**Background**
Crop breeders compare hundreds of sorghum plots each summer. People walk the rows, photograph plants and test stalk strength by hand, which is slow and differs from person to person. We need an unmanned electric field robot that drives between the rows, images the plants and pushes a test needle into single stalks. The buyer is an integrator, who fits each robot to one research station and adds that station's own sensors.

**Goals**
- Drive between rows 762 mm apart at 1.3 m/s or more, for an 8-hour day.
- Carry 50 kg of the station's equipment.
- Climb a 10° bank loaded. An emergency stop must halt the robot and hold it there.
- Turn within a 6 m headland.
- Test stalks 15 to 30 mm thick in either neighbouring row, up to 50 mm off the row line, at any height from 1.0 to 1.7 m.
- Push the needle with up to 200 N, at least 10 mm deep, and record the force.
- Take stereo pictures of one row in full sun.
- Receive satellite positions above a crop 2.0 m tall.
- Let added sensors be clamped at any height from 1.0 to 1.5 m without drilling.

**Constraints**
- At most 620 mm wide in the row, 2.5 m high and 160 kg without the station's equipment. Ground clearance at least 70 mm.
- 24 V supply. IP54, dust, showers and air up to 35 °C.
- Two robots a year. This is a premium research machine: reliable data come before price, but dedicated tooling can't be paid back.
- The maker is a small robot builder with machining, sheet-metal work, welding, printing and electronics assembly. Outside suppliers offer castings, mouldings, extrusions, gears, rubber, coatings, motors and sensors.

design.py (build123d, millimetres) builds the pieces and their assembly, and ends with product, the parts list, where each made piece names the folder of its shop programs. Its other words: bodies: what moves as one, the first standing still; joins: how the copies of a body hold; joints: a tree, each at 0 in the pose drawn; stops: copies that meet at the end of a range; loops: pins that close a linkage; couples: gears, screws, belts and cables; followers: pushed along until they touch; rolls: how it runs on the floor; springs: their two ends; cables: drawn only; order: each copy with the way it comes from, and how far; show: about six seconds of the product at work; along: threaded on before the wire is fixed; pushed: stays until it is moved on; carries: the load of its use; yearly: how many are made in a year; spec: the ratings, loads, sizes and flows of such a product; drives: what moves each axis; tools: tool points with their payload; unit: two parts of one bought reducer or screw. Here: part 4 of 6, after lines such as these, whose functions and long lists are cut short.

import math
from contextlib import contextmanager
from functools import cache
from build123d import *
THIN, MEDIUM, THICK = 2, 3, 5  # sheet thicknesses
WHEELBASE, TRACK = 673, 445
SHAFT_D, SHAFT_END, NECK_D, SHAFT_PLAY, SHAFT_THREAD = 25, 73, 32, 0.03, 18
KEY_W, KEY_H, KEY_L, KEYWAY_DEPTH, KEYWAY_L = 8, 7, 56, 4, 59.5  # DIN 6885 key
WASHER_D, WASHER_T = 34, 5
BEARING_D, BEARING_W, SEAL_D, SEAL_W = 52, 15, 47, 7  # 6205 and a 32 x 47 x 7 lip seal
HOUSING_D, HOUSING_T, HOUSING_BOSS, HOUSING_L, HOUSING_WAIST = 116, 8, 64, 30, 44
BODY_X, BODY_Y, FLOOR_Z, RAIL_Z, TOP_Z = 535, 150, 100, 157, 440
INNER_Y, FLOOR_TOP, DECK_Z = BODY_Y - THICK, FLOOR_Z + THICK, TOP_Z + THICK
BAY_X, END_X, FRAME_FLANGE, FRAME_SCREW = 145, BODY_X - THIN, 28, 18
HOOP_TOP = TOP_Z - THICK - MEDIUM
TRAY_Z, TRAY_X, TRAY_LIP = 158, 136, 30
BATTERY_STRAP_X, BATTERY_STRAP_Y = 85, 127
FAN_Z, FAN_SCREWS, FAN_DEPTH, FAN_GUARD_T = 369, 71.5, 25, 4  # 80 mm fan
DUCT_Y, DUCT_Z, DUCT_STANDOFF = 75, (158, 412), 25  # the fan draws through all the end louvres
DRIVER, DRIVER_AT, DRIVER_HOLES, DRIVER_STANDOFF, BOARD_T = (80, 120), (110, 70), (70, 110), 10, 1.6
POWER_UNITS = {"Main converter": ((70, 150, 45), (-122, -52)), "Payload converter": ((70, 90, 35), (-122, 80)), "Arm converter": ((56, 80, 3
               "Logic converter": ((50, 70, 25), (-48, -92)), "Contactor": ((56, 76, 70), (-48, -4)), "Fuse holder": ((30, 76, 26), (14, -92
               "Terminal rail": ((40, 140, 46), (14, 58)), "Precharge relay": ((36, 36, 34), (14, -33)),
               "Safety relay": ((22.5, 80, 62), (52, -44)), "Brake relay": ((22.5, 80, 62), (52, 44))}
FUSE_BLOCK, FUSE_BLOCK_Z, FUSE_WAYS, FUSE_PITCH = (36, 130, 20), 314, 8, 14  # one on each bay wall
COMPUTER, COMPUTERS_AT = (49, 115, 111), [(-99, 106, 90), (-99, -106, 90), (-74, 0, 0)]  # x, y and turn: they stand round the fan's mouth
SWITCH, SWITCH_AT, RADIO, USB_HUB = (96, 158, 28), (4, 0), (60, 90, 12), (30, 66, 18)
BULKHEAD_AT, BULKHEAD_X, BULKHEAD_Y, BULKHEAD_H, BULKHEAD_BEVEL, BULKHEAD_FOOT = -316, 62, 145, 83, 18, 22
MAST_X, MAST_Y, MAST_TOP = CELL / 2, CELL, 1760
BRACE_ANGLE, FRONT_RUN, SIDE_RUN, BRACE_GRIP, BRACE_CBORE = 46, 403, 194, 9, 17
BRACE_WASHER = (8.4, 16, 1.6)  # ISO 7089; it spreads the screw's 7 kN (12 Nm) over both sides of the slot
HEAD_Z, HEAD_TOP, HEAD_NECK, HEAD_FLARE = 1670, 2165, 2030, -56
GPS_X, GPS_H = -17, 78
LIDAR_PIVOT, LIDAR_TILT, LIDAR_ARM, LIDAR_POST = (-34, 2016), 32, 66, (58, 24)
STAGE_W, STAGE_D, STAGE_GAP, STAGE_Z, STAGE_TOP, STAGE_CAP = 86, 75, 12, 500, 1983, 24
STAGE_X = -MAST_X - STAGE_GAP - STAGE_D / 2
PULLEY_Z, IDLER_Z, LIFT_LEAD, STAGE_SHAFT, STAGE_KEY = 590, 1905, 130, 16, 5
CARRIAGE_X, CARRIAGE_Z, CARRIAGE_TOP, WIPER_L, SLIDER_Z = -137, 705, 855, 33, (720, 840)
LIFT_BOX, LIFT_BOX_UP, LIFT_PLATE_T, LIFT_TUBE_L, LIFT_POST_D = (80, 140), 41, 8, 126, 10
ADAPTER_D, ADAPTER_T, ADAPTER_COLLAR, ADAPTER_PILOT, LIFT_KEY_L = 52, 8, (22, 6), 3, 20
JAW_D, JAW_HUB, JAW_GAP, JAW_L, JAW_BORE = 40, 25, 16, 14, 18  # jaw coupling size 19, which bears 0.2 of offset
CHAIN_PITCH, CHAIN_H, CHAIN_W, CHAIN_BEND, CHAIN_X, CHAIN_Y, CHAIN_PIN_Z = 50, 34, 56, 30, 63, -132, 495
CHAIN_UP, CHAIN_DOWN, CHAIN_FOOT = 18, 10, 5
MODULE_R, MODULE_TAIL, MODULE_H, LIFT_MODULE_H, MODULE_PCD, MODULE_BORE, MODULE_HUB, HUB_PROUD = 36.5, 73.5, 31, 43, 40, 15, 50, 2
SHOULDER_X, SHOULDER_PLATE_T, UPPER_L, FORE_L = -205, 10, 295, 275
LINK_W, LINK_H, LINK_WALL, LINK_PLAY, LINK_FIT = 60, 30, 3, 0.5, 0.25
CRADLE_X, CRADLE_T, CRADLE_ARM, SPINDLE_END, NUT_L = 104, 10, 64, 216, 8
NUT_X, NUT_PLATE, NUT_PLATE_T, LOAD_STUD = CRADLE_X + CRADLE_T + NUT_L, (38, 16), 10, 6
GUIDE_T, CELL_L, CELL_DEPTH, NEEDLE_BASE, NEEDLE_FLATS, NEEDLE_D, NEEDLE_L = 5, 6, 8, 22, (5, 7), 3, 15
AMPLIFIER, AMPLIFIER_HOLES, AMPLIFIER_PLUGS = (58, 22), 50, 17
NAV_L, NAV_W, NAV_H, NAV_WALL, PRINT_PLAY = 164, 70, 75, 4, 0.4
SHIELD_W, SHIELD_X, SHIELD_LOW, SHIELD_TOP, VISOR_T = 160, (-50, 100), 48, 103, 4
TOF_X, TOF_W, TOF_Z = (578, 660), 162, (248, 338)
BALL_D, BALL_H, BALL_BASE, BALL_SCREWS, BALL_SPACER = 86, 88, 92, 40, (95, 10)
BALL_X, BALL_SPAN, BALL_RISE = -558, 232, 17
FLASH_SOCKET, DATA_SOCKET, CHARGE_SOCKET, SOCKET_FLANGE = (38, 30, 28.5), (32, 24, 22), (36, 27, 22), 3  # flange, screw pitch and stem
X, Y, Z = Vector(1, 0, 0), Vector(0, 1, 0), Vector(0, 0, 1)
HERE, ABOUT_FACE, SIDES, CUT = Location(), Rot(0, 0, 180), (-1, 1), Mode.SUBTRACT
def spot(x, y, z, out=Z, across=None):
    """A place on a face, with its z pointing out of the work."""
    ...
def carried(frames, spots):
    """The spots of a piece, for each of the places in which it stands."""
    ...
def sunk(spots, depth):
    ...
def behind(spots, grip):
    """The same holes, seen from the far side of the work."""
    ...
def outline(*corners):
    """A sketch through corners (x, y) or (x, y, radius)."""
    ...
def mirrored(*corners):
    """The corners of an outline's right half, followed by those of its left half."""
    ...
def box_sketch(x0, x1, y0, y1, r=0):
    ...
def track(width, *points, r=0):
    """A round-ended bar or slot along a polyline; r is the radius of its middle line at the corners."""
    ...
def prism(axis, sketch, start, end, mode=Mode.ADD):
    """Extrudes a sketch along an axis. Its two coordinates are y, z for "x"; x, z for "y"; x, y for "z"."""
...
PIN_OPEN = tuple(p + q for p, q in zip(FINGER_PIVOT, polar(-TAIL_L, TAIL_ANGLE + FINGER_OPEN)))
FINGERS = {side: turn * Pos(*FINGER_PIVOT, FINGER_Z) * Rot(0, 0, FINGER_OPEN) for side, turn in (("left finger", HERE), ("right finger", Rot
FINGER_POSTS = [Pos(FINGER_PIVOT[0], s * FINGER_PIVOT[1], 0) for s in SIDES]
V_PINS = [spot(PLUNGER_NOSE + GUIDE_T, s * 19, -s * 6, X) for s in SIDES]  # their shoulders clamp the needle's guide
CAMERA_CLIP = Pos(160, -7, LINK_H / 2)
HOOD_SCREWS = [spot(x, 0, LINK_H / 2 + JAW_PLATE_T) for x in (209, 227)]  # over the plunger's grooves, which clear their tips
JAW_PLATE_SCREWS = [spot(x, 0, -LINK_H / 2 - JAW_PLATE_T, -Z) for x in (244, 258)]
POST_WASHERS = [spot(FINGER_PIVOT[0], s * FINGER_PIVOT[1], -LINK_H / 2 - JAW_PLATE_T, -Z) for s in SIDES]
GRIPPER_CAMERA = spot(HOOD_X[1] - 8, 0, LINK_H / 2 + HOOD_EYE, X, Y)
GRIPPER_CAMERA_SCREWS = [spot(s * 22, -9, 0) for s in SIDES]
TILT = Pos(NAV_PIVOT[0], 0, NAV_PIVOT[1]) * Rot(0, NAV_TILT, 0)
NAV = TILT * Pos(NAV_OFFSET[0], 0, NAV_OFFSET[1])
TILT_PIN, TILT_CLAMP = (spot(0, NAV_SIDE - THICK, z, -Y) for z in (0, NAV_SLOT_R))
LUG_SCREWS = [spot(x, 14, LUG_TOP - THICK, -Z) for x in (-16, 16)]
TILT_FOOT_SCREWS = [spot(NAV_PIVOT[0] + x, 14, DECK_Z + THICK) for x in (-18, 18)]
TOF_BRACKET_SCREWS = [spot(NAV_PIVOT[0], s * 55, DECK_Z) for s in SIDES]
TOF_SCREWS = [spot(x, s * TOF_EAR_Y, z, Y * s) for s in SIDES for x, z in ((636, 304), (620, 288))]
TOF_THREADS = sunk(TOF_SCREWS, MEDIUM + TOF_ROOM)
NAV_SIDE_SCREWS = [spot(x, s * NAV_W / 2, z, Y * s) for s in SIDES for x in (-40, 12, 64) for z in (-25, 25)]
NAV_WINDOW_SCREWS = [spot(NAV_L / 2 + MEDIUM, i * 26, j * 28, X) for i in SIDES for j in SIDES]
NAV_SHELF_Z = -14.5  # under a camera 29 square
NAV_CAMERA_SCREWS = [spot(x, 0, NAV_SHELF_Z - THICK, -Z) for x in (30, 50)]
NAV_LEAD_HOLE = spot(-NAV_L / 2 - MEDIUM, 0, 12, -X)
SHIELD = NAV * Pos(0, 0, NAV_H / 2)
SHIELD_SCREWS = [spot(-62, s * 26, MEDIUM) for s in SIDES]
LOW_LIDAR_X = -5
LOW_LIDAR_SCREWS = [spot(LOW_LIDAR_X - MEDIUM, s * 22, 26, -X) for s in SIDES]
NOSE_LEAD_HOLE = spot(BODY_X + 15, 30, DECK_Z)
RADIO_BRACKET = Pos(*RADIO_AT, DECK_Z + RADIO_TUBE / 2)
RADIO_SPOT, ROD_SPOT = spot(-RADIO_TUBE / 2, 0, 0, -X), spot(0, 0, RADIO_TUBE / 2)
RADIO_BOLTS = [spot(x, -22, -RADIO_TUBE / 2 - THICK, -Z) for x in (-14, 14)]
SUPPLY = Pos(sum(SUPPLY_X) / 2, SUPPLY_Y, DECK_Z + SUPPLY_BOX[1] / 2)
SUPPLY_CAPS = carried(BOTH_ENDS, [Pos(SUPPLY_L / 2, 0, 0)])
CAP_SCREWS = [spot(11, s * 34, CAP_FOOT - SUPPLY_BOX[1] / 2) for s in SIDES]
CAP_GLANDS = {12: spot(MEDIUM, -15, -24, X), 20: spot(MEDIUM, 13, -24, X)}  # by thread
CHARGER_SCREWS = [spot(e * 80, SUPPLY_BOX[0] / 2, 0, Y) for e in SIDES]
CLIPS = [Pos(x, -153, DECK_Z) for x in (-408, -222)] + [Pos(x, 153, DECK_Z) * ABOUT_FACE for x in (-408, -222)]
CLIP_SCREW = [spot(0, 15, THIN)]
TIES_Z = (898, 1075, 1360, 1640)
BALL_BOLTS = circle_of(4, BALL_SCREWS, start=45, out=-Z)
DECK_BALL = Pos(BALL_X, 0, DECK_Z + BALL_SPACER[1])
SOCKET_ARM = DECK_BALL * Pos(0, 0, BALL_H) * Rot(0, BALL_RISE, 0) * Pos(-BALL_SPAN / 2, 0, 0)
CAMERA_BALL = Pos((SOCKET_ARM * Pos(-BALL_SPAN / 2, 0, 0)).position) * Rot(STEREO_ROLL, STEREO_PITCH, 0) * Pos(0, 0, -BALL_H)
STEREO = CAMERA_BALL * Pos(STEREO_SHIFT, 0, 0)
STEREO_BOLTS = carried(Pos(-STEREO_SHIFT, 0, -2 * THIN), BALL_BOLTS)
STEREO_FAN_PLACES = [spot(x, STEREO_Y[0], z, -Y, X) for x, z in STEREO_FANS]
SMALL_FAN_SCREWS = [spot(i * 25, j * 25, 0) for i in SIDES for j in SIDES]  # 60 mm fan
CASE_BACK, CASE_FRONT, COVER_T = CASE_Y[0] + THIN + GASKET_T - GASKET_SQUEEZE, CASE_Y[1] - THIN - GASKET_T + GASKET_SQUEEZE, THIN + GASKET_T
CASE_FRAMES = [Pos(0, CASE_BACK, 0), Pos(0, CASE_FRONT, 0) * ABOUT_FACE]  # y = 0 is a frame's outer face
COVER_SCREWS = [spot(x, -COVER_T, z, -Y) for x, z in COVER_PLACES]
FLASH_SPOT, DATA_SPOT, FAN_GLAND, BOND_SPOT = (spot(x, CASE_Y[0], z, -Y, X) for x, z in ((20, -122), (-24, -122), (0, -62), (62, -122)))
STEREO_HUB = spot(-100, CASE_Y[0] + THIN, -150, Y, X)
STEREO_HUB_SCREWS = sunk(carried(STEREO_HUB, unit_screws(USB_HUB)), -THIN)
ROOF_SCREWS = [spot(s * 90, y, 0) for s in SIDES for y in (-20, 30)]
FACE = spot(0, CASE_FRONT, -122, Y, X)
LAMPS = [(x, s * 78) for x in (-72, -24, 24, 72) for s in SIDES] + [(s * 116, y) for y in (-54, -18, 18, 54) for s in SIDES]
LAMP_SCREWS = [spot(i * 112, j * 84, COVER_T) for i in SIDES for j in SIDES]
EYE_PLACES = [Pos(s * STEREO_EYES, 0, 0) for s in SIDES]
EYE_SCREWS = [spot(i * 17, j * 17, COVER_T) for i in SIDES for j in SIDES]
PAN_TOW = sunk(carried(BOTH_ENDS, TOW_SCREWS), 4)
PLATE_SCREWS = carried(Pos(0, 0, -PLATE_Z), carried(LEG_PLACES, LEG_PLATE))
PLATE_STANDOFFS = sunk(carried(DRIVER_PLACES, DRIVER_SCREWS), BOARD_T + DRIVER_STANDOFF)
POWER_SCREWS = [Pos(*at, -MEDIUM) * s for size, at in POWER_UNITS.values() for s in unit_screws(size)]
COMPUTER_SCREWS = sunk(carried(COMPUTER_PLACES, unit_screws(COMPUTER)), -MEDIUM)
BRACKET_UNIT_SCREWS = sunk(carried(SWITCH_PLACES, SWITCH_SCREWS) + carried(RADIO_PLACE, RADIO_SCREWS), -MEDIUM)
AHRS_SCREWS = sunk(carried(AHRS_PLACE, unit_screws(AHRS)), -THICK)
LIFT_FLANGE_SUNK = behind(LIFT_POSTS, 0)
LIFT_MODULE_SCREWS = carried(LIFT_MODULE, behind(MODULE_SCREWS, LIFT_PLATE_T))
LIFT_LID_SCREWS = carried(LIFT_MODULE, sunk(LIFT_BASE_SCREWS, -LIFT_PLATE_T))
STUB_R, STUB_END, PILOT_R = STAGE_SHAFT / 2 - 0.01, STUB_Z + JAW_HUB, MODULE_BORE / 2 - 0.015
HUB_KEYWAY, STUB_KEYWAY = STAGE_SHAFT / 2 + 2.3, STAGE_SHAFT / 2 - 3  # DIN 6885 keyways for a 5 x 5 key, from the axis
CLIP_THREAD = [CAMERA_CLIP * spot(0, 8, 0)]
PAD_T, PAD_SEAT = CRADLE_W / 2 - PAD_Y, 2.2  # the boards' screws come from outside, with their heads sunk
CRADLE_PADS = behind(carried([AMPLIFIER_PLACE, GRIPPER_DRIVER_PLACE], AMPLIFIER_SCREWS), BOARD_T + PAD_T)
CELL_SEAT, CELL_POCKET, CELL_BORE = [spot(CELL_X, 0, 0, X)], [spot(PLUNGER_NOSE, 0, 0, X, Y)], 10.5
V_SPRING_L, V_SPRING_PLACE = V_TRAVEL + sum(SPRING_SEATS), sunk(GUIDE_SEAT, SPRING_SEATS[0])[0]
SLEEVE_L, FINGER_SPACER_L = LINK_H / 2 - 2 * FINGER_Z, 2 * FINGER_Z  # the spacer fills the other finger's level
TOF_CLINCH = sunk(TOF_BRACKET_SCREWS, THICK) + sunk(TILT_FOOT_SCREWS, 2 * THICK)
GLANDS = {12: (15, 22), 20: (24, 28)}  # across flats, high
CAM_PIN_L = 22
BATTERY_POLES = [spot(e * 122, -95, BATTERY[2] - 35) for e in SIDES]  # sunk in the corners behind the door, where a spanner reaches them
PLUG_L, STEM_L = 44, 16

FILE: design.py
def make_ball_screw():
    with BuildPart() as screw:
        bosses([spot(CRADLE_X - 13.95, 0, 0, X)], 5, SPINDLE_END - CRADLE_X + 13.95)
    return screw.part


def make_ball_nut():
    with BuildPart() as nut:
        turned((2.525, -NUT_L), (7, -NUT_L), (7, 0), (5, 0), (5, NUT_PLATE_T), (2.525, NUT_PLATE_T))
    return nut.part


def make_gripper_driver():
    with BuildPart() as unit:
        block(-AMPLIFIER[0] / 2, AMPLIFIER[0] / 2, -AMPLIFIER[1] / 2, AMPLIFIER[1] / 2, 0, BOARD_T)
        block(-18, 18, -9, 9, BOARD_T, 6)
        holes(AMPLIFIER_SCREWS, 2.2, BOARD_T)
    return unit.part


def make_load_cell():
    with BuildPart() as cell:
        turned((0, -LOAD_STUD), (1.5, -LOAD_STUD), (1.5, 0), (4.75, 0), (4.75, CELL_L), (1.5, CELL_L), (1.5, CELL_L + 3.5), (0, CELL_L + 3.5))
    return cell.part


def make_gripper_camera():
    with BuildPart() as camera:
        block(-26, 26, -12.5, 12.5, -13, 0, 2)
        bosses([spot(s * 15, 0, 0) for s in SIDES], 14, 6)
        holes(GRIPPER_CAMERA_SCREWS, 2, 5)
    return camera.part


def make_satellite_receiver():
    rows = ((0, 0.84), (8, 0.9), (44, 0.98), (48, 1), (66, 1), (74, 0.95), (GPS_H, 0.8))
    plan = [(72, 58, 22), (10, 78, 90), (-72, 66, 58), (-72, -66, 58), (10, -78, 90), (72, -58, 22)]
    with BuildPart() as receiver:
        loft([outline(*[tuple(v * f for v in corner) for corner in plan]).moved(Pos(0, 0, z)) for z, f in rows], ruled=True)
        bosses([spot(60, 0, 30, X)], 28, 30)
        holes(GPS_THREADS, 4, 9)
    return receiver.part


GPS_PLACE = Pos(GPS_X, 0, HEAD_TOP)
GPS_THREADS = carried(GPS_PLACE.inverse(), sunk(GPS_SCREWS, MEDIUM))
LIDAR_THREADS = carried(Pos(0, 0, -LIDAR_ARM), carried(BOTH_ENDS, sunk(LIDAR_SCREWS, MEDIUM)))


def make_mast_lidar():
    with BuildPart() as lidar:
        block(-31, 31, -31, 31, 0, 40, 5)
        turned((0, 40), (28, 40), (24, 50), (26, 74), (0, 74))
        holes(LIDAR_THREADS, 3, 7)
    return lidar.part


def make_mast_lidar_cap():
    with BuildPart() as cap:
        turned((0, 74), (28, 74), (28, 87, 3), (0, 87))
    return cap.part


def make_low_lidar():
    with BuildPart() as lidar:
        block(LOW_LIDAR_X, LOW_LIDAR_X + 60, -30, 30, 2, SHIELD_LOW - 2, 4)
        bosses([spot(LOW_LIDAR_X + 30, 0, SHIELD_LOW - 2)], 52, 42)
        holes(sunk(LOW_LIDAR_SCREWS, MEDIUM), 3, 7)
    return lidar.part


def make_attitude_sensor():
    l, w, h = AHRS
    with BuildPart() as sensor:
        block(-l / 2, l / 2, -w / 2, w / 2, 0, h, 3)
        holes(unit_screws(AHRS), 4, 8)
    return sensor.part


def make_whip_antenna():
    rows = ((-24, 8), (0, 8), (0, 17), (16, 17), (18, 9), (80, 8), (84, 5.5), (365, 5), (370, 2), (440, 2), (448, 6), (506, 6), (514, 2), (684, 2), (692, 6), (748, 6), (756, 1.5), (909, 1.5))
    with BuildPart() as antenna:
        turned((0, rows[0][0]), *[(r, z) for z, r in rows], (0, rows[-1][0]))
    return antenna.part


def make_rod_antenna():
    with BuildPart() as antenna:
        turned((0, -STEM_L), (8, -STEM_L), (8, 0), (12, 0), (12, 40), (9.5, 42), (9.5, 514, 3), (0, 514))
    return antenna.part


def make_link_radio():
    with BuildPart() as radio:
        turned((0, -STEM_L), (8, -STEM_L), (8, 0), (17, 0), (17, 120), (20, 122), (20, 150), (12, 160), (0, 160))
    return radio.part


def make_navigation_camera():
    with BuildPart() as camera:
        block(24, 56, NAV_SHELF_Z, -NAV_SHELF_Z, NAV_SHELF_Z, -NAV_SHELF_Z)
        bosses([spot(56, 0, 0, X)], 28, 24)
        holes(sunk(NAV_CAMERA_SCREWS, THICK), 3, 6)
    return camera.part


def make_depth_camera():
    (x0, x1), (z0, z1), y = TOF_X, TOF_Z, TOF_W / 2
    with BuildPart() as camera:
        prism("y", box_sketch(x0, x1 - 8, z0, z1, 6), -y, y)
        with Locations((x0, 0, (z0 + z1) / 2)), GridLocations(0, 12, 1, 12):
            Box(24, 6, z1 - z0, mode=CUT)
        bosses([spot(615, s * 30, z1) for s in SIDES], 16, 34)
        holes(TOF_THREADS, 5, 10)
    return camera.part


def make_depth_camera_front():
    (_, x1), (z0, z1), y = TOF_X, TOF_Z, TOF_W / 2
    with BuildPart() as front:
        prism("x", box_sketch(-y, y, z0, z1, 8), x1 - 8, x1 + 4)
        holes([spot(x1 + 4, 0, (z0 + z1) / 2, X)], 42, 6)
        for s in SIDES:
            prism("x", box_sketch(s * 28, s * 72, z0 + 14, z1 - 14, 4), x1 + 3, x1 + 4, CUT)
    return front.part


def make_mount_ball():
    r = BALL_D / 2
    with BuildPart() as ball:
        turned((0, 0), (BALL_BASE / 2, 0), (BALL_BASE / 2, 11, 2), (19, 13, 6), (19, BALL_H - r / 2), (0, BALL_H - r / 2))
        with Locations((0, 0, BALL_H)):
            Sphere(r)
        holes(BALL_BOLTS, 6, 10)
    return ball.part


ARM_WAIST = 39


def make_socket_half():
    """One of the two shells that the knob draws onto both balls; it lies on the -y side of its origin."""
    x, r = BALL_SPAN / 2, BALL_D / 2 + 7
    with BuildPart() as shell:
        with BuildSketch():
            add(outline(*mirrored((x + r, 0), (x + r, r + 2, r - 1), (x - 24, r), (0, ARM_WAIST - 3, 200))))
        revolve(axis=Axis.X)
        block(-2 * x, 2 * x, -1.5, r + 5, -r - 5, r + 5, mode=CUT)
        with Locations(*[Pos(s * x, 0, 0) * Rot(90, 0, 0) for s in SIDES]):
            Sphere(BALL_D / 2 + 0.15, mode=CUT)
        for s in SIDES:
            prism("z", track(51, (s * (x - 16), 0), (s * (x + 18), 0)), -r - 5, r + 5, CUT)
        bosses([spot(0, -20, 0, -Y)], 30, ARM_WAIST - 18)
        holes([spot(0, -ARM_WAIST - 2, 0, -Y)], 10.5, ARM_WAIST + 2)
    return shell.part


def make_clamp_knob():
    """The T-knob with its bolt; z = 0 is where it bears."""
    with BuildPart() as knob:
        turned((0, -2 * ARM_WAIST - 11), (9, -2 * ARM_WAIST - 11), (9, -2 * ARM_WAIST - 4), (5, -2 * ARM_WAIST - 4), (5, 0), (14, 0), (14, 32, 2), (0, 32))
        prism("z", outline((0, 14, 14), (-70, 7, 6), (-70, -7, 6), (0, -14, 14), (70, -7, 6), (70, 7, 6)), 16, 30)
    return knob.part


def make_flash_ring():
    with BuildPart() as ring:
        block(-132, 132, -94, 94, -14, 0, 12)
        block(-98, 98, -60, 60, -14, 0, 8, CUT)
        bosses([spot(*p, 0) for p in LAMPS], 26, 7)
        holes(sunk(LAMP_SCREWS, COVER_T), 3, 8)
    return ring.part


def make_stereo_camera():
    with BuildPart() as camera:
        block(-22, 22, -22, 22, -56, 0, 3)
        bosses([HERE], 32, 20)
        holes(sunk(EYE_SCREWS, COVER_T), 3, 8)
    return camera.part

# ---------------------------------------------------------------- where each copy stands, and the order of assembly

# Every screw in a tapped hole or a clinch nut, the ball nut, the load cell and the needle get medium threadlocker; through-bolts have nylon-insert nuts.
# The deck's fittings, the bulkhead, the fixed panels and the small sensor boxes are bedded in sealant, which is neither drawn nor listed as a join
PLACES, PLACE_OF, BODIES, JOINS, STANDARD = {}, {}, {"frame": []}, [], {}
ORDER = [[]]  # the steps of the robot, then those of each group that is being built aside
FASTENERS = {"Button screw": "ISO7380", "Cap screw": "ISO4762", "Countersunk screw": "ISO10642", "Clinch nut": "CLINCH", "Standoff": "STANDOFF",
             "Lock nut": "ISO10511", "Nut": "ISO4032", "Panel nut": "ISO4035", "Washer": "ISO7089", "Set screw": "ISO4026"}


def direction(place, way=Z):
    """A way in a piece's own axes, as it points in the robot."""
    return tuple(round(v, 6) + 0.0 for v in (place * Pos(way)).position - place.position)


def copies_of(piece, places, body="frame"):
    """Names the copies of a piece at these places."""
    names = []
    for place in places if isinstance(places, list) else [places]:
        PLACES.setdefault(piece, []).append(place)
        names.append(f"{piece}-{len(PLACES[piece])}")
        PLACE_OF[names[-1]] = place
    BODIES.setdefault(body, []).extend(names)
    return names


def step(names, way=Z, travel=60, **words):
    ORDER[-1].append({"put": names, **(words or {"from": tuple(way), "travel": travel})})


def fit(piece, places, way=None, travel=60, body="frame", join=None):
    """Puts copies in, from the given way or each along its own z; join is (other copy, how)."""
    names, ways = copies_of(piece, places, body), {}
    for name in names:
        ways.setdefault(tuple(way or direction(PLACE_OF[name])), []).append(name)
        if join:
            JOINS.append([name, *join])
    for each, group in ways.items():
        step(group, each, travel)
    return names


def fasten(kind, size, spots, body="frame", join=None, travel=None):
    piece = f"{kind} {size}"
    STANDARD[piece] = f"{FASTENERS[kind]} {size}"
    length = float(size.partition("x")[2] or 0)
    return fit(piece, spots, None, travel or max(length + 2, 12), body, join)


def button(size, spots, body="frame"):
    return fasten("Button screw", size, spots, body)


@contextmanager
def aside(name, way=Z, travel=60, **words):
    """What is fitted inside this block is built on the bench, and then put in as one."""
    ORDER.append([])
    yield
    steps = ORDER.pop()
    ORDER[-1].append({"group": name, "steps": steps})
    step([f"@{name}"], way, travel, **words)


def sheet_with_nuts(piece, place, size, spots, way, travel):
    """A sheet goes in with its clinch nuts pressed; the spots are where their bodies stand."""
    with aside(f"{piece.lower()} {len(PLACES.get(piece, [])) + 1}", way, travel):
        sheet, = fit(piece, place, Z)
        fasten("Clinch nut", size, carried(place, spots), join=(sheet, "press"), travel=3)
    return sheet


def panel_unit(piece, spots, thickness, thread=16, body="frame"):
    """Sockets, buttons and antennas go through their hole and get a nut behind."""
    names = fit(piece, spots, travel=45, body=body)
    if thread == 16:
        fasten("Panel nut", "M16x1.5", behind(spots, thickness), body, travel=28)
    else:
        fit(f"Ring nut M{thread}", behind(spots, thickness), travel=42, body=body)
    return names


def flange_unit(piece, place, socket):
    fit(piece, place, travel=30)
    button("M3x12", flange_screws(place, socket, SOCKET_FLANGE))
    fasten("Lock nut", "M3", behind(flange_screws(place, socket), THIN))


def module(case, place, height, body, output_body, way=None):
    pair = copies_of(case, place, body) + copies_of(case.replace("case", "output"), place * Pos(0, 0, height + HUB_PROUD), output_body)
    step(pair, way or direction(place))
    return pair


# The pan, its hoop legs and the four wheel drives
fit("Belly pan", HERE, Z)
for place in HOOP_LEGS:
    sheet_with_nuts("Hoop leg", place, "M5", behind(LEG_DECK, DECK_Z - HOOP_TOP + MEDIUM), Z, 40)
fit("Rivet", carried(HOOP_LEGS, LEG_RIVETS), travel=14)
fit("Tow ring", BOTH_ENDS, -Z)
button("M6x20", carried(BOTH_ENDS, TOW_SCREWS))
fasten("Lock nut", "M6", behind(PAN_TOW, THICK))
GEARMOTORS = {}
for wheel, place in WHEELS.items():
    out = Vector(direction(place))
    GEARMOTORS[wheel] = copies_of("Gearmotor", place) + copies_of("Gearhead output", place, wheel)
    step(GEARMOTORS[wheel], path=[tuple(out * -56), (0, 0, 320)])
    with aside(f"{wheel} shaft", out, 110):  # the shaft stands on its hub under the press, and a sleeve drives the bearing on by its inner ring
        shaft, = fit("Driveshaft", place, body=wheel)
        with aside(f"{wheel} housing", -out, 110):
            housing, = fit("Bearing housing", place * Pos(0, 0, BODY_Y))
            fit("Lip seal", place * Pos(0, 0, BODY_Y + HOUSING_L - SEAL_W), travel=10, join=(housing, "press"))
        rings = copies_of("Bearing outer ring", place * Pos(0, 0, BEARING_Z)) + copies_of("Bearing inner ring", place * Pos(0, 0, BEARING_Z), wheel)
        step(rings, -out, 100)
        JOINS.append([rings[1], shaft, "press"])
    fasten("Cap screw", "M8x25", carried(place, HOUSING_BOLTS))
    fit("Key", place * Pos(0, SHAFT_D / 2 - KEYWAY_DEPTH, SHAFT_END - 0.8), -out, 60, wheel)
    washer = place * spot(0, 0, GEARHEAD_IN - 1, -Z)
    fit("End washer", washer, travel=10, body=wheel)
    fasten("Cap screw", "M8x20", washer * Pos(0, 0, WASHER_T), wheel)
for place in AXLES:
    sheet_with_nuts("Axle strap", place, "M5", behind(STRAP_SCREWS, THICK + MEDIUM), Z, 40)
fasten("Countersunk screw", "M5x12", carried(AXLES, STRAP_SCREWS))

# The frame
FRAME_NUTS = behind(FRAME_LOW + FRAME_HIGH, THICK + MEDIUM) + behind(FRAME_PANEL, THIN + MEDIUM)
for place in BAY_WALLS:
    wall = sheet_with_nuts("Bay wall", place, "M5", FRAME_NUTS, Z, 340)
    fit("Wall edging", place * WALL_WAY_SPOT, travel=8, join=(wall, "snap"))
    fit("Fuse block", place * FUSE_BLOCK_PLACE, travel=20)
    button("M4x10", carried(place, FUSE_BLOCK_SCREWS))
for place in END_FRAMES:
    sheet_with_nuts("End frame", place, "M5", FRAME_NUTS + behind(END_PANEL_SCREWS, THIN + MEDIUM), direction(place, -X), 40)
sheet_with_nuts("Battery tray", HERE, "M5", behind(TRAY_SCREWS, THICK + MEDIUM) + behind(BATTERY_SCREWS, THIN + MEDIUM), Z, 290)
fasten("Countersunk screw", "M5x12", carried(FRAMES, FRAME_LOW) + TRAY_SCREWS)
fit("Hoop bar", HOOP_BARS)
fit("Top rail", BOTH_ENDS)
fasten("Countersunk screw", "M5x12", carried(FRAMES, FRAME_HIGH))

# The deck takes the mast, the radio bracket and all else that is fastened from below
with aside("deck", Z, 220):
    deck, = fit("Deck", HERE)
    fit("Deck grommet", NOSE_LEAD_HOLE, travel=10, join=(deck, "snap"))
    fit("Deck edging", BULKHEAD, travel=10, join=(deck, "snap"))
    MAST, = fit("Mast", Pos(0, 0, DECK_Z))
    fasten("Cap screw", "M8x25", MAST_SCREWS)
    for slot in sorted(FOOT_SLOTS + sunk(BRACE_TOPS, BRACE_GRIP) + SHELF_SLOTS + SADDLE_SLOTS + HEAD_SLOTS, key=lambda s: s.position.Z):
        fit("Slot nut", slot, Z, round(MAST_TOP + 12 - slot.position.Z))
    fit("Mast foot", HERE, X)
    button("M8x16", sunk(FOOT_SLOTS, -THICK))
    button("M8x20", FOOT_BOLTS)
    fasten("Lock nut", "M8", behind(FOOT_BOLTS, 2 * THICK))
    fit("Front brace", BRACES[0], X)
    for place, way in zip(BRACES[1:], (-Y, Y)):
        fit("Side brace", place, way)
    fasten("Washer", "M8", BRACE_FEET + BRACE_TOPS, travel=40)
    fasten("Cap screw", "M8x30", sunk(BRACE_FEET, -BRACE_WASHER[2]))
    fasten("Lock nut", "M8", behind(BRACE_FEET, BRACE_GRIP + THICK))
    fasten("Cap screw", "M8x20", sunk(BRACE_TOPS, -BRACE_WASHER[2]))
    with aside("radio"):
        fit("Radio bracket", RADIO_BRACKET, Z)
        panel_unit("Link radio", [RADIO_BRACKET * RADIO_SPOT], MEDIUM)
        panel_unit("Rod antenna", [RADIO_BRACKET * ROD_SPOT], MEDIUM)
    button("M5x16", carried(RADIO_BRACKET, RADIO_BOLTS))
    fasten("Lock nut", "M5", carried(RADIO_BRACKET, behind(RADIO_BOLTS, THICK + MEDIUM)))
for leg in HOOP_LEGS:
    fasten("Countersunk screw", "M5x20", carried(leg, LEG_DECK))

# The two electronics plates are built up on the bench and slide into the closed frame from the side; they come out the same way
for piece, place in zip(("Power plate", "Computer plate"), PLATES):
    with aside(piece.lower(), -Y, 300):
        plate, = fit(piece, place)
        fasten("Clinch nut", "M5", carried(place, behind(PLATE_SCREWS, 2 * MEDIUM)), join=(plate, "press"), travel=3)
        STANDARD["Standoff M3x10"] = "STANDOFF M3x10"
        fit("Standoff M3x10", carried(place, PLATE_STANDOFFS), -Z, 12, join=(plate, "press"))
        if piece == "Power plate":
            for unit, (_, at) in POWER_UNITS.items():
                fit(unit, place * Pos(*at, 0))
            button("M4x10", carried(place, POWER_SCREWS))
        else:
            fasten("Clinch nut", "M4", carried(place, behind(SWITCH_FOOT, 2 * MEDIUM)), join=(plate, "press"), travel=3)
            with aside("switch stack"):
                fit("Switch bracket", place)
                fit("Network switch", carried(place, SWITCH_PLACES), direction(place, Y))
                fit("Radio modem", place * RADIO_PLACE, direction(place, Y))
                button("M3x8", carried(place, BRACKET_UNIT_SCREWS))
            button("M4x8", carried(place, SWITCH_FOOT))
            fit("Computer", carried(place, COMPUTER_PLACES))
            button("M4x10", carried(place, COMPUTER_SCREWS))
        fit("Plate grommet", carried(place, MOTOR_LEAD_HOLES), travel=8, join=(plate, "snap"))
        fit("Wheel driver", carried(place, DRIVER_PLACES))
        button("M3x8", carried(place, carried(DRIVER_PLACES, DRIVER_SCREWS)))
    fasten("Button screw", "M5x8", carried(place, PLATE_SCREWS), travel=45)

# The bulkhead
with aside("bulkhead"):
    box, = fit("Bulkhead", BULKHEAD)
    for turn in BOTH_ENDS:
        fit("Bulkhead end", BULKHEAD * turn, direction(turn, Y), join=(box, "weld"))
    panel_unit("Push button", carried(BULKHEAD, BUTTONS[:-1]), THIN)
    panel_unit("Reset button", carried(BULKHEAD, BUTTONS[-1:]), THIN)
    panel_unit("Stop button", [BULKHEAD * STOP_SPOT], THIN, 22)
    panel_unit("Isolator", [BULKHEAD * ISOLATOR_SPOT], THIN, 22)
    fit("Rocker switch", BULKHEAD * ROCKER_SPOT, travel=20, join=(box, "snap"))
    panel_unit("Capped socket", carried(BULKHEAD, SPARE_SOCKETS), THIN)
    for name, place in sorted(SOCKETS.items(), key=lambda socket: -socket[1].position.Z):
        panel_unit({"flash": "Power socket", "whip": "Antenna socket"}.get(name, "Panel socket"), [BULKHEAD * place], THIN)
button("M5x8", carried(BULKHEAD, BULKHEAD_SCREWS))

with aside("mast head", X, 180):
    fit("Mast head", HERE)
    step(copies_of("Satellite receiver", GPS_PLACE))
    fit("USB hub", MAST_HUB, -X)
    button("M4x10", GPS_SCREWS + MAST_HUB_SCREWS)
    fit("Lidar post", Pos(LIDAR_PIVOT[0], 0, LIDAR_PIVOT[1]), -X)
    button("M5x12", LIDAR_POST_SCREWS)
    with aside("mast lidar", -X, 90):
        step(copies_of("Mast lidar", LIDAR * Pos(0, 0, LIDAR_ARM)) + copies_of("Mast lidar cap", LIDAR * Pos(0, 0, LIDAR_ARM)))
        fit("Lidar ear", carried(LIDAR, BOTH_ENDS), direction(LIDAR, -Z))
        button("M3x8", carried(carried(LIDAR, BOTH_ENDS), LIDAR_SCREWS))
    button("M5x12", carried(carried(LIDAR, BOTH_ENDS), LIDAR_EAR_SCREW))
button("M8x14", sunk(HEAD_SLOTS, -MEDIUM))
with aside("antenna shelf", X):
    fit("Antenna shelf", HERE)
    fit("Attitude sensor", AHRS_PLACE)
    button("M4x10", AHRS_SCREWS)
    panel_unit("Whip antenna", [WHIP_SPOT], THICK)
button("M8x16", sunk(SHELF_SLOTS, -THICK))
TIES = copies_of("Cable tie", [Pos(0, 0, z) for z in TIES_Z])
step(TIES, in_place="tied")
JOINS.extend([tie, MAST, "tie"] for tie in TIES)

# The lift
fit("Stage saddle", SADDLE_PLACES, -X)
button("M8x16", carried(SADDLE_PLACES, SADDLE_BOLTS))
with aside("stage", -X, 80):
    step(copies_of("Stage profile", STAGE) + copies_of("Stage cap", [STAGE * Pos(0, 0, z) for z in (STAGE_Z, STAGE_TOP - STAGE_CAP)])
         + copies_of("Stage belt", STAGE) + copies_of("Drive pulley", spot(STAGE_X, 0, PULLEY_Z, -Y, X), "lift pulley")
         + copies_of("Idler pulley", spot(STAGE_X, 0, IDLER_Z, -Y, X), "lift idler") + copies_of("Stage carriage", STAGE, "carriage")
         + copies_of("Stage wiper", [STAGE * Pos(0, 0, CARRIAGE_TOP), STAGE * Pos(0, 0, CARRIAGE_Z) * Rot(180, 0, 0)], "carriage"))
    step(copies_of("Brake", LIFT_BRAKE) + copies_of("Brake hub", LIFT_BRAKE, "lift pulley"), Y)
    button("M5x12", carried(LIFT_BRAKE, sunk(DRIVE_HEAD_SCREWS, -5)))
    with aside("lift flange", -Y, 100):
        fit("Lift flange", LIFT_DRIVE)
        fit("Lift post", carried(LIFT_DRIVE, sunk(LIFT_POSTS, -LIFT_PLATE_T)))
        fasten("Countersunk screw", "M5x16", carried(LIFT_DRIVE, LIFT_FLANGE_SUNK))
    button("M5x16", carried(LIFT_DRIVE, sunk(DRIVE_HEAD_SCREWS, -LIFT_PLATE_T)))
    fit("Coupling hub", LIFT_DRIVE * JAW_HUBS[0], body="lift pulley")
    fasten("Set screw", "M5x10", carried(LIFT_DRIVE * JAW_HUBS[0], JAW_SET_SCREW), "lift pulley")
    fit("Coupling spider", LIFT_DRIVE * JAW_HUBS[0] * Pos(0, 0, JAW_HUB), body="lift pulley")
    case, = fit("Lift case", LIFT_DRIVE * Pos(0, 0, LIFT_PLATE_T), travel=135)
    fit("Case grommet", PLACE_OF[case] * LIFT_LEAD_HOLE, travel=8, join=(case, "snap"))
    with aside("lift motor", -Y, 100):
        fit("Lift lid", LIFT_DRIVE * Pos(0, 0, LIFT_OUTER))
        LIFT_MOTOR = module("Lift module case", LIFT_DRIVE * LIFT_MODULE, LIFT_MODULE_H, "frame", "lift pulley")
        button("M5x16", carried(LIFT_DRIVE, LIFT_MODULE_SCREWS))
        button("M4x14", carried(LIFT_DRIVE, LIFT_LID_SCREWS))
        adapter = LIFT_DRIVE * LIFT_ADAPTER
        fit("Lift adapter", adapter, body="lift pulley")
        fasten("Cap screw", "M5x16", carried(adapter, sunk(MODULE_SCREWS, -ADAPTER_T)), "lift pulley")
        fit("Lift key", adapter * Pos(STUB_KEYWAY, 0, STUB_END - LIFT_KEY_L) * Rot(0, 0, -90), direction(adapter, X), 10, "lift pulley")
        fit("Coupling hub", LIFT_DRIVE * JAW_HUBS[1], body="lift pulley")
        fasten("Set screw", "M5x10", carried(LIFT_DRIVE * JAW_HUBS[1], JAW_SET_SCREW), "lift pulley")
    button("M5x16", carried(LIFT_DRIVE, sunk(LIFT_POSTS, -LIFT_OUTER - LIFT_PLATE_T)))
fasten("Countersunk screw", "M5x16", carried(SADDLE_PLACES, SADDLE_SCREWS))

# The arm and the gripper
SPACERS = [Pos(0, 0, LINK_WALL - LINK_H / 2)]
with aside("arm", -X, 120):
    fit("Carriage plate", HERE, X, body="carriage")
    fit("Arm gusset", GUSSETS, -X, body="carriage")
    fasten("Countersunk screw", "M5x16", carried(GUSSETS, GUSSET_BACK_SCREWS), "carriage")
    fit("Shoulder plate", SHOULDER, body="carriage")
    fasten("Countersunk screw", "M5x20", carried(GUSSETS, GUSSET_TOP_SCREWS), "carriage")
    SHOULDER_MOTOR = module("Arm module case", SHOULDER, MODULE_H, "carriage", "upper arm")
    button("M5x20", carried(SHOULDER, behind(MODULE_SCREWS, SHOULDER_PLATE_T)), "carriage")
    fit("Port cover", SHOULDER, -Y, body="carriage")
    button("M3x10", carried(SHOULDER, sunk(PORT_SCREW, -4)), "carriage")
    with aside("upper arm"):
        link, = fit("Upper arm", UPPER_ARM, body="upper arm")
        fit("Arm grommet", UPPER_ARM * ELBOW_LEAD_HOLE, travel=8, body="upper arm", join=(link, "snap"))
        fit("Link spacer", carried(UPPER_ARM * ABOUT_FACE, SPACERS), X, body="upper arm")
        fit("Link spacer", carried(UPPER_ARM * Pos(-UPPER_L, 0, 0), SPACERS), -X, body="upper arm")
    button("M5x40", carried(UPPER_ARM, sunk(MODULE_SCREWS, -LINK_H / 2)), "upper arm")
    ELBOW_MOTOR = module("Arm module case", ELBOW, MODULE_H, "upper arm", "forearm")
    button("M5x40", carried(ELBOW, behind(MODULE_SCREWS, LINK_H)), "upper arm")
    SLIP_RING = copies_of("Slip ring", ELBOW, "upper arm") + copies_of("Slip ring rotor", ELBOW, "forearm")
    step(SLIP_RING)
    JOINS.extend([part, seat, "glue"] for part, seat in zip(SLIP_RING, ELBOW_MOTOR))
    fit("Port cover", ELBOW, -Y, body="upper arm")
    button("M3x10", carried(ELBOW, sunk(PORT_SCREW, -4)), "upper arm")
    with aside("forearm"):
        link, = fit("Forearm", FOREARM, body="forearm")
        with aside("plunger drive", X, 245):
            fit("Motor cradle", FOREARM, body="forearm")
            fit("Amplifier board", FOREARM * AMPLIFIER_PLACE, Z, body="forearm")
            fit("Gripper driver", FOREARM * GRIPPER_DRIVER_PLACE, Z, body="forearm")
            fasten("Cap screw", "M2x8", carried(FOREARM, sunk(CRADLE_PADS, PAD_SEAT)), "forearm")
            fasten("Nut", "M2", carried(FOREARM, behind(CRADLE_PADS, PAD_T + BOARD_T)), "forearm", travel=5)
            PLUNGER_MOTOR = copies_of("Spindle motor", FOREARM, "forearm") + copies_of("Ball screw", FOREARM, "spindle")
            step(PLUNGER_MOTOR, -X, 130)
            fasten("Cap screw", "M2x10", carried(FOREARM, SPINDLE_SCREWS), "forearm")
            fit("Ball nut", FOREARM * spot(NUT_X, 0, 0, X), X, 110, "plunger")
            with aside("plunger", X, 100):
                fit("Plunger", FOREARM, X, body="plunger")
                fit("Nut plate", FOREARM, -X, body="plunger")
                button("M3x16", carried(FOREARM, NUT_PLATE_SCREWS), "plunger")
                fit("Load cell", FOREARM * CELL_SEAT[0], body="plunger")
                fit("Needle", FOREARM * CELL_SEAT[0] * Pos(0, 0, CELL_L), body="plunger")
                fit("Needle guide", FOREARM, X, body="plunger")
                fit("V spring", FOREARM * V_SPRING_PLACE, body="plunger")
                fit("V-block", FOREARM, X, body="V-block")
                fit("V pin", carried(FOREARM, V_PINS), body="plunger")
            for (side, place), s in zip(FINGERS.items(), (1, -1)):
                finger, = fit("Finger", FOREARM * place, Y * s, body=side)
                fit("Cam pin", FOREARM * Pos(PIN_OPEN[0], s * PIN_OPEN[1], -CAM_PIN_L / 2), travel=30, body=side, join=(finger, "glue"))
        button("M3x8", carried(FOREARM, CRADLE_SCREWS + CRADLE_SIDE_SCREWS), "forearm")
        fit("Link spacer", carried(FOREARM, SPACERS), -X, body="forearm")
        fit("Arm grommet", FOREARM * CAMERA_LEAD_HOLE, travel=8, body="forearm", join=(link, "snap"))
        fit("Lead clip", FOREARM * CAMERA_CLIP, body="forearm")
        button("M3x4", carried(FOREARM, sunk(CLIP_THREAD, -1)), "forearm")
        right, left = carried(FOREARM, FINGER_POSTS)
        fit("Finger spacer", [right, left * Pos(0, 0, -FINGER_SPACER_L)], X, 30, "forearm")
        fit("Finger post", [right, left], -Z, 45, "forearm")
        fit("Finger sleeve", carried([right, left], [Pos(0, 0, FINGER_SPACER_L)]), travel=25, body="forearm")
        fit("Jaw plate", FOREARM, -Z, body="forearm")
        button("M3x10", carried(FOREARM, JAW_PLATE_SCREWS), "forearm")
        fasten("Washer", "M3", carried(FOREARM, POST_WASHERS), "forearm")
        button("M3x6", carried(FOREARM, sunk(POST_WASHERS, -0.5)), "forearm")
        with aside("camera hood"):
            fit("Camera hood", FOREARM, body="forearm")
            fit("Gripper camera", FOREARM * GRIPPER_CAMERA, -X, body="forearm")
            fasten("Cap screw", "M2x6", carried(FOREARM * GRIPPER_CAMERA, sunk(GRIPPER_CAMERA_SCREWS, -3)), "forearm")
        button("M3x10", carried(FOREARM, HOOD_SCREWS), "forearm")
    button("M5x40", carried(FOREARM, sunk(MODULE_SCREWS, -LINK_H / 2)), "forearm")
button("M6x16", CARRIAGE_SCREWS, "carriage")

# The drag chain: all its links snap together and can swing; those of the lower run, which the lift never bends, stand with the frame
HINGED = range(CHAIN_UP - 1, len(CHAIN_LINKS))
LINK_BODIES = [f"chain link {k + 1}" if k in HINGED else "frame" for k in range(len(CHAIN_LINKS))]
CHAIN = (copies_of("Chain anchor", CHAIN_ANCHOR) + [copies_of("Chain link", place, body)[0] for place, body in zip(CHAIN_LINKS, LINK_BODIES)]
         + copies_of("Chain carrier", CHAIN_CARRIER, "carriage"))
step(CHAIN[:1])
button("M5x10", carried(CHAIN_ANCHOR, CHAIN_SCREWS))
step(CHAIN[-1:])
button("M5x12", carried(CHAIN_CARRIER, CHAIN_SCREWS), "carriage")
for link in CHAIN[1:-1]:
    step([link], in_place="opened")
JOINS.extend([a, b, "linked"] for a, b in zip(CHAIN, CHAIN[1:CHAIN_UP]))

# The end panels and the front sensors
for place in END_FRAMES:
    with aside(f"end panel {len(PLACES.get('End panel', [])) + 1}", direction(place, -X), 70):
        panel, = fit("End panel", place)
        STANDARD["Standoff M3x25"] = "STANDOFF M3x25"
        fit("Standoff M3x25", carried(place, DUCT_SPOTS), direction(place, -X), DUCT_STANDOFF + 2, join=(panel, "press"))
        fit("End filter", place, direction(place, X), join=(panel, "glue"))
        with aside(f"fan {len(PLACES['End panel'])}", direction(place, X), 40):
            fit("Fan duct", place)
            fit("Body fan", place * FAN_PLACE)
            fit("Body fan guard", place * FAN_PLACE * Pos(0, 0, FAN_DEPTH))
            fasten("Cap screw", "M3x40", carried(place, sunk(FAN_SPOTS, -FAN_DEPTH - FAN_GUARD_T)))
            fasten("Lock nut", "M3", carried(place, behind(FAN_SPOTS, MEDIUM)))
        button("M3x8", carried(place, sunk(DUCT_SPOTS, -THIN - DUCT_BACK)))
    button("M5x8", carried(place, END_PANEL_SCREWS))
with aside("depth camera", X, 120):
    bracket, = fit("Depth camera bracket", HERE)
    fasten("Clinch nut", "M5", behind(TOF_CLINCH, MEDIUM), join=(bracket, "press"), travel=3)
    step(copies_of("Depth camera", HERE) + copies_of("Depth camera front", HERE), X, 100)
    button("M5x12", TOF_SCREWS)
button("M5x12", TOF_BRACKET_SCREWS)
fit("Tilt foot", HERE)
button("M5x16", TILT_FOOT_SCREWS)
with aside("navigation camera", Y, 60):
    fit("Camera housing", NAV, body="camera")
    with aside("camera carrier", direction(NAV, -X), NAV_L + 5):
        carrier, = fit("Camera carrier", NAV, body="camera")
        fit("Lead grommet", NAV * NAV_LEAD_HOLE, travel=8, body="camera", join=(carrier, "snap"))
        fit("Navigation camera", NAV, direction(NAV, X), body="camera")
        button("M3x10", carried(NAV, NAV_CAMERA_SCREWS), "camera")
    fit("Camera window", NAV, direction(NAV, X), body="camera")
    fit("Tapping screw", carried(NAV, NAV_SIDE_SCREWS + NAV_WINDOW_SCREWS), travel=15, body="camera")
    fit("Tilt lug", TILT, direction(TILT, -Z), body="camera")
    button("M4x10", carried(TILT, LUG_SCREWS), "camera")
    with aside("low lidar", direction(NAV)):
        fit("Sun shield", SHIELD, body="camera")
        fit("Low lidar", SHIELD, direction(NAV, -Z), body="camera")
        button("M3x8", carried(SHIELD, LOW_LIDAR_SCREWS), "camera")
    button("M4x8", carried(SHIELD, SHIELD_SCREWS), "camera")
fit("Shoulder screw", TILT * TILT_PIN, travel=18, body="camera")
fasten("Nut", "M6", behind([TILT * TILT_PIN], 2 * THICK), "camera")
TILT_SCREW, = fasten("Cap screw", "M5x12", TILT * TILT_CLAMP, "camera")

with aside("supply box"):
    fit("Supply box", SUPPLY)
    fit("Flash charger", SUPPLY, X, 270)
    button("M4x8", carried(SUPPLY, CHARGER_SCREWS))
    fit("Supply cap", SUPPLY * SUPPLY_CAPS[0], X, 20)
    with aside("gland cap", -X, 20):
        fit("Gland cap", SUPPLY * SUPPLY_CAPS[1])
        for d, place in CAP_GLANDS.items():
            panel_unit(f"Gland M{d}", [SUPPLY * SUPPLY_CAPS[1] * place], MEDIUM, d)
button("M5x10", carried(SUPPLY, carried(SUPPLY_CAPS, CAP_SCREWS)))
fit("Cable clip", CLIPS)
button("M4x6", carried(CLIPS, CLIP_SCREW))
fit("Ball spacer", Pos(BALL_X, 0, DECK_Z))

with aside("stereo camera"):
    step(copies_of("Deck ball", DECK_BALL) + copies_of("Camera ball", CAMERA_BALL) + copies_of("Socket half", SOCKET_ARM) + copies_of("Socket back", SOCKET_ARM * ABOUT_FACE)
         + copies_of("Clamp knob", SOCKET_ARM * spot(0, -ARM_WAIST - 2, 0, -Y, X) * Rot(0, 0, 94)))
    with aside("stereo hood", direction(STEREO, -Z)):
        fit("Stereo hood", STEREO)
        fit("Camera fan", carried(STEREO, behind(STEREO_FAN_PLACES, THIN)), travel=20)
        fit("Fan guard", carried(STEREO, STEREO_FAN_PLACES + behind(STEREO_FAN_PLACES, THIN + 15)), travel=10)
        fan_bolts = carried(STEREO, carried(STEREO_FAN_PLACES, SMALL_FAN_SCREWS))
        button("M3x30", sunk(fan_bolts, -3))
        fasten("Lock nut", "M3", behind(fan_bolts, THIN + 15 + 3))
        with aside("stereo case", direction(STEREO, Y), 130):
            case, = fit("Stereo case", STEREO)
            fasten("Clinch nut", "M4", carried(STEREO, behind(ROOF_SCREWS, 2 * THIN)), join=(case, "press"), travel=3)
            floor, = fit("Stereo floor", STEREO, direction(STEREO, -Z), join=(case, "weld"))
            for place in carried(STEREO, CASE_FRAMES):
                JOINS.append([*fit("Stereo frame", place, direction(place, -Y), 20, join=(case, "weld")), floor, "weld"])
            fit("Back gasket", STEREO, direction(STEREO, -Y))
            with aside("stereo back", direction(STEREO, -Y)):
                fit("Stereo back", STEREO)
                flange_unit("Flash socket", STEREO * FLASH_SPOT, FLASH_SOCKET)
                flange_unit("Data socket", STEREO * DATA_SPOT, DATA_SOCKET)
                panel_unit("Gland M12", [STEREO * FAN_GLAND], THIN, 12)
                fit("USB hub", STEREO * STEREO_HUB)
                button("M4x8", carried(STEREO, STEREO_HUB_SCREWS))
                button("M4x10", STEREO * BOND_SPOT)  # the bonding stud, on bare metal
                fasten("Lock nut", "M4", behind([STEREO * BOND_SPOT], THIN))
            button("M4x8", carried(STEREO * CASE_FRAMES[0], COVER_SCREWS))
        button("M4x8", carried(STEREO, ROOF_SCREWS))
    STANDARD["Button screw M6x12"] = "ISO7380 M6x12"
    for bolt in copies_of("Button screw M6x12", carried(STEREO, STEREO_BOLTS)):
        step([bolt], path=[direction(STEREO, Z * -40), direction(STEREO, Y * 100)])
    with aside("stereo face", direction(STEREO, Y), 90):
        fit("Stereo face", STEREO)
        fit("Face gasket", STEREO, direction(STEREO, -Y))
        fit("Flash ring", STEREO * FACE, direction(STEREO, -Y))
        fit("Stereo camera", carried(STEREO * FACE, EYE_PLACES), direction(STEREO, -Y))
        button("M3x8", carried(STEREO * FACE, LAMP_SCREWS + carried(EYE_PLACES, EYE_SCREWS)))
    button("M4x8", carried(STEREO * CASE_FRAMES[1], COVER_SCREWS))
button("M6x22", carried(DECK_BALL, sunk(BALL_BOLTS, -BALL_SPACER[1] - THICK)))

# Battery, side panels and wheels
with aside("battery", -Y, 300):
    fit("Battery", Pos(0, 0, TRAY_Z))
    fit("Battery strap", [Pos(e * BATTERY_STRAP_X, 0, TRAY_Z) for e in SIDES], travel=230)
for screw in BATTERY_SCREWS:
    button("M5x8", screw)
for s in SIDES:
    fit("Wheel panel", Pos(0, s * (BODY_Y + THIN / 2), 0), Y * s, 100)
    fit("Wheel panel", ABOUT_FACE * Pos(0, -s * (BODY_Y + THIN / 2), 0), Y * s, 100)
for piece, place in zip(("Battery door", "Vent panel"), carried(BOTH_ENDS, [Pos(0, -BODY_Y, 0)])):
    with aside(piece.lower(), direction(place, -Y), 25):
        panel, = fit(piece, place)
        fit("Filter mat", place, direction(place, Y), join=(panel, "glue"))
        if piece == "Battery door":
            flange_unit("Charge socket", place * CHARGE_SPOT, CHARGE_SOCKET)
            with aside("handle", -Y, 20):
                fit("Door handle", place)
                fit("Nut M6", carried(place, HANDLE_HOLES), Y, 20)
            fasten("Nut", "M6", carried(place, behind(HANDLE_HOLES, THIN)))
button("M5x8", TOP_ROW + LOW_ROW + carried(FRAMES, FRAME_PANEL))
TYRES = {}
for wheel, place in WHEELS.items():
    middle = place * Pos(0, 0, TRACK / 2)
    TYRES[wheel], = copies_of("Tyre", spot(*middle.position, -Y, -X), wheel)
    step([TYRES[wheel], *copies_of("Rim", middle, wheel)], direction(place), 120)
    fasten("Cap screw", "M8x20", carried(place, WHEEL_BOLTS), wheel)


# ---------------------------------------------------------------- cables

def cable(d, colour, *route):
    """A cable through points; the name of a body says what the points after it ride on."""
    body, stations = "frame", []
    for item in route:
        if isinstance(item, str):
            body = item
        else:
            stations.append((body, Vector(item)))
    legs = [(b - a) * math.sqrt((b - a).length) for (_, a), (_, b) in zip(stations, stations[1:])]  # long runs stay straight
    ways = [(m + n).normalized() for m, n in zip(legs[:1] + legs, legs + legs[-1:])]
    return {"d": d, "finish": f"{colour} rubber", "through": [[body, [round(v, 1) for v in point], [round(v, 3) for v in way]] for (body, point), way in zip(stations, ways)]}


def on(place, *points):
    return [(place * Pos(*p)).position for p in points]


def through_chain(lane):
    return [item for k, place in enumerate(CHAIN_LINKS) if k in HINGED or k % 8 == 0 for item in (LINK_BODIES[k], *on(place, (CHAIN_PITCH / 2, lane, 0)))]


def over_battery(y, z=402):
    """From the rear bay to the front bay, through both bay walls."""
    return [(-BAY_X - 30, y, z - 4), (-BAY_X + 20, y, z), (BAY_X - 20, y, z), (BAY_X + 30, y, z - 4)]


def up_mast(x, top):
    """From the deck, past the side brace and up under the ties."""
    y = -MAST_Y - 4
    return [(-60, y - 14 + x / 2, 451), (10, y - 12 + x / 2, 452), (36 + x / 2, y - 8 + x / 2, 490), (34 + x / 2, y - 4 + x / 2, 680), (x + 2, y, 800),
            *[(x, y, z) for z in TIES_Z if z < top]]


def along_left(lane, level):
    """From the bulkhead's rear, round its left end and forward through the two clips."""
    y, z = CLIPS[-1].position.Y + 2.5 * lane, DECK_Z + 8 + 2.5 * level
    return [(-456 - 3 * lane, 50, z + 3), (-452 - 3 * lane, 124, z), *[(x, y, z) for x in (-428, -414, -400, -230, -216, -202)], (-166, y - 22, z)]


def from_socket(name):
    return on(BULKHEAD * SOCKETS[name], (0, 0, PLUG_L), (0, 0, PLUG_L + 12))


def into_socket(name):
    """Up through the deck to the back of a bulkhead socket."""
    x, y, z = SOCKETS[name].position
    way, lane = math.copysign(1, x), max(min(y, 72), -72)
    return on(BULKHEAD, (way * 16, lane, -25), (way * 18, lane, 10), (way * 32, y, z), (x - way * STEM_L, y, z))


def looped_on(first, second, reach):
    """From the back of one bulkhead socket to the back of another."""
    return on(BULKHEAD * SOCKETS[first], (0, 0, -STEM_L), (0, 0, -STEM_L - reach)) + on(BULKHEAD * SOCKETS[second], (0, 0, -STEM_L - reach), (0, 0, -STEM_L))


def through_gland(place, d, inside):
    return on(place, *[(0, 0, z) for z in (GLANDS[d][1] + 2, GLANDS[d][1] - 8, -inside)])


def charger_gland(d):
    return through_gland(SUPPLY * SUPPLY_CAPS[1] * CAP_GLANDS[d], d, 45.5)


def battery_pole(k):
    return on(Pos(0, 0, TRAY_Z) * BATTERY_POLES[k], (0, 0, 11), (0, 2, 30))


def driver_terminal(plate, side, x, y):
    return on(plate * DRIVER_PLACES[side], (x, y, 34), (x, y, BOARD_T))


REAR, FRONT = PLATES


def unit_top(name, x=0, y=0):
    (_, _, h), (u, v) = POWER_UNITS[name]
    return on(REAR, (u + x, v + y, h + 20), (u + x, v + y, h))


def terminal(k):
    return unit_top("Terminal rail", 7 * (1 if k > 0 else -1), 10 * abs(k) - 60)


def relay(name, k):
    """A screw terminal, counted from the middle of the row."""
    above, top = unit_top(f"{name} relay", 0, 10 * k)
    return [above, top - Z]


def converter_end(name, x):
    return unit_top(name, x, POWER_UNITS[name][0][1] / 2 - 9)


def fuse(wall, way, side):
    """The feed (-1) or the fused side (1) of one way of the front (0) or the rear (1) fuse block."""
    x, y, z = side * (FUSE_BLOCK[0] / 2 - 4), (way - (FUSE_WAYS - 1) / 2) * FUSE_PITCH, FUSE_BLOCK[2] - 6
    return on(BAY_WALLS[wall] * FUSE_BLOCK_PLACE, (52, y, z + 24 - 4 * side), (x + 6, y, z + 18 - 4 * side), (x, y, z + 7), (x, y, z))


def switch_port(level, k):
    return on(FRONT * SWITCH_PLACES[level], (SWITCH[0] / 2 + 14, 17 * k - 59.5, SWITCH[2] / 2 + 2), (SWITCH[0] / 2 - 1, 17 * k - 59.5, SWITCH[2] / 2))


def computer_port(n, k):
    return on(FRONT * COMPUTER_PLACES[n] * Pos(0, 22 * k - 33, COMPUTER[2]), (0, 0, 14), (0, 0, -1))


def fan_lead(end):
    return on(END_FRAMES[end] * FAN_PLACE, (62, 26, 40), (54, 4, 16), (40, 0, FAN_DEPTH / 2))


def arch(d, colour, start, end, z=384):
    """A lead within one bay, which rises over the units between its two terminals."""
    middle = (start[0] + end[0]) / 2
    return cable(d, colour, *start[::-1], (middle.X, middle.Y, z), *end)


def down_from(place, depth, lane):
    """From under a switch on the bulkhead, down through the deck."""
    x = BULKHEAD_AT + place.position.X / 2
    return [*on(BULKHEAD * place, (0, 0, -depth), (0, 0, -depth - 14)), (x, lane, DECK_Z + 6), (x, lane, DECK_Z - 30)]


def to_front(name, lane, port, *via):
    """A sensor's own line, from a port in the front bay to its socket in the bulkhead."""
    return cable(5, "blue", *port[::-1], *via, *over_battery(lane, 410)[::-1], (-260, lane, 408), *into_socket(name))
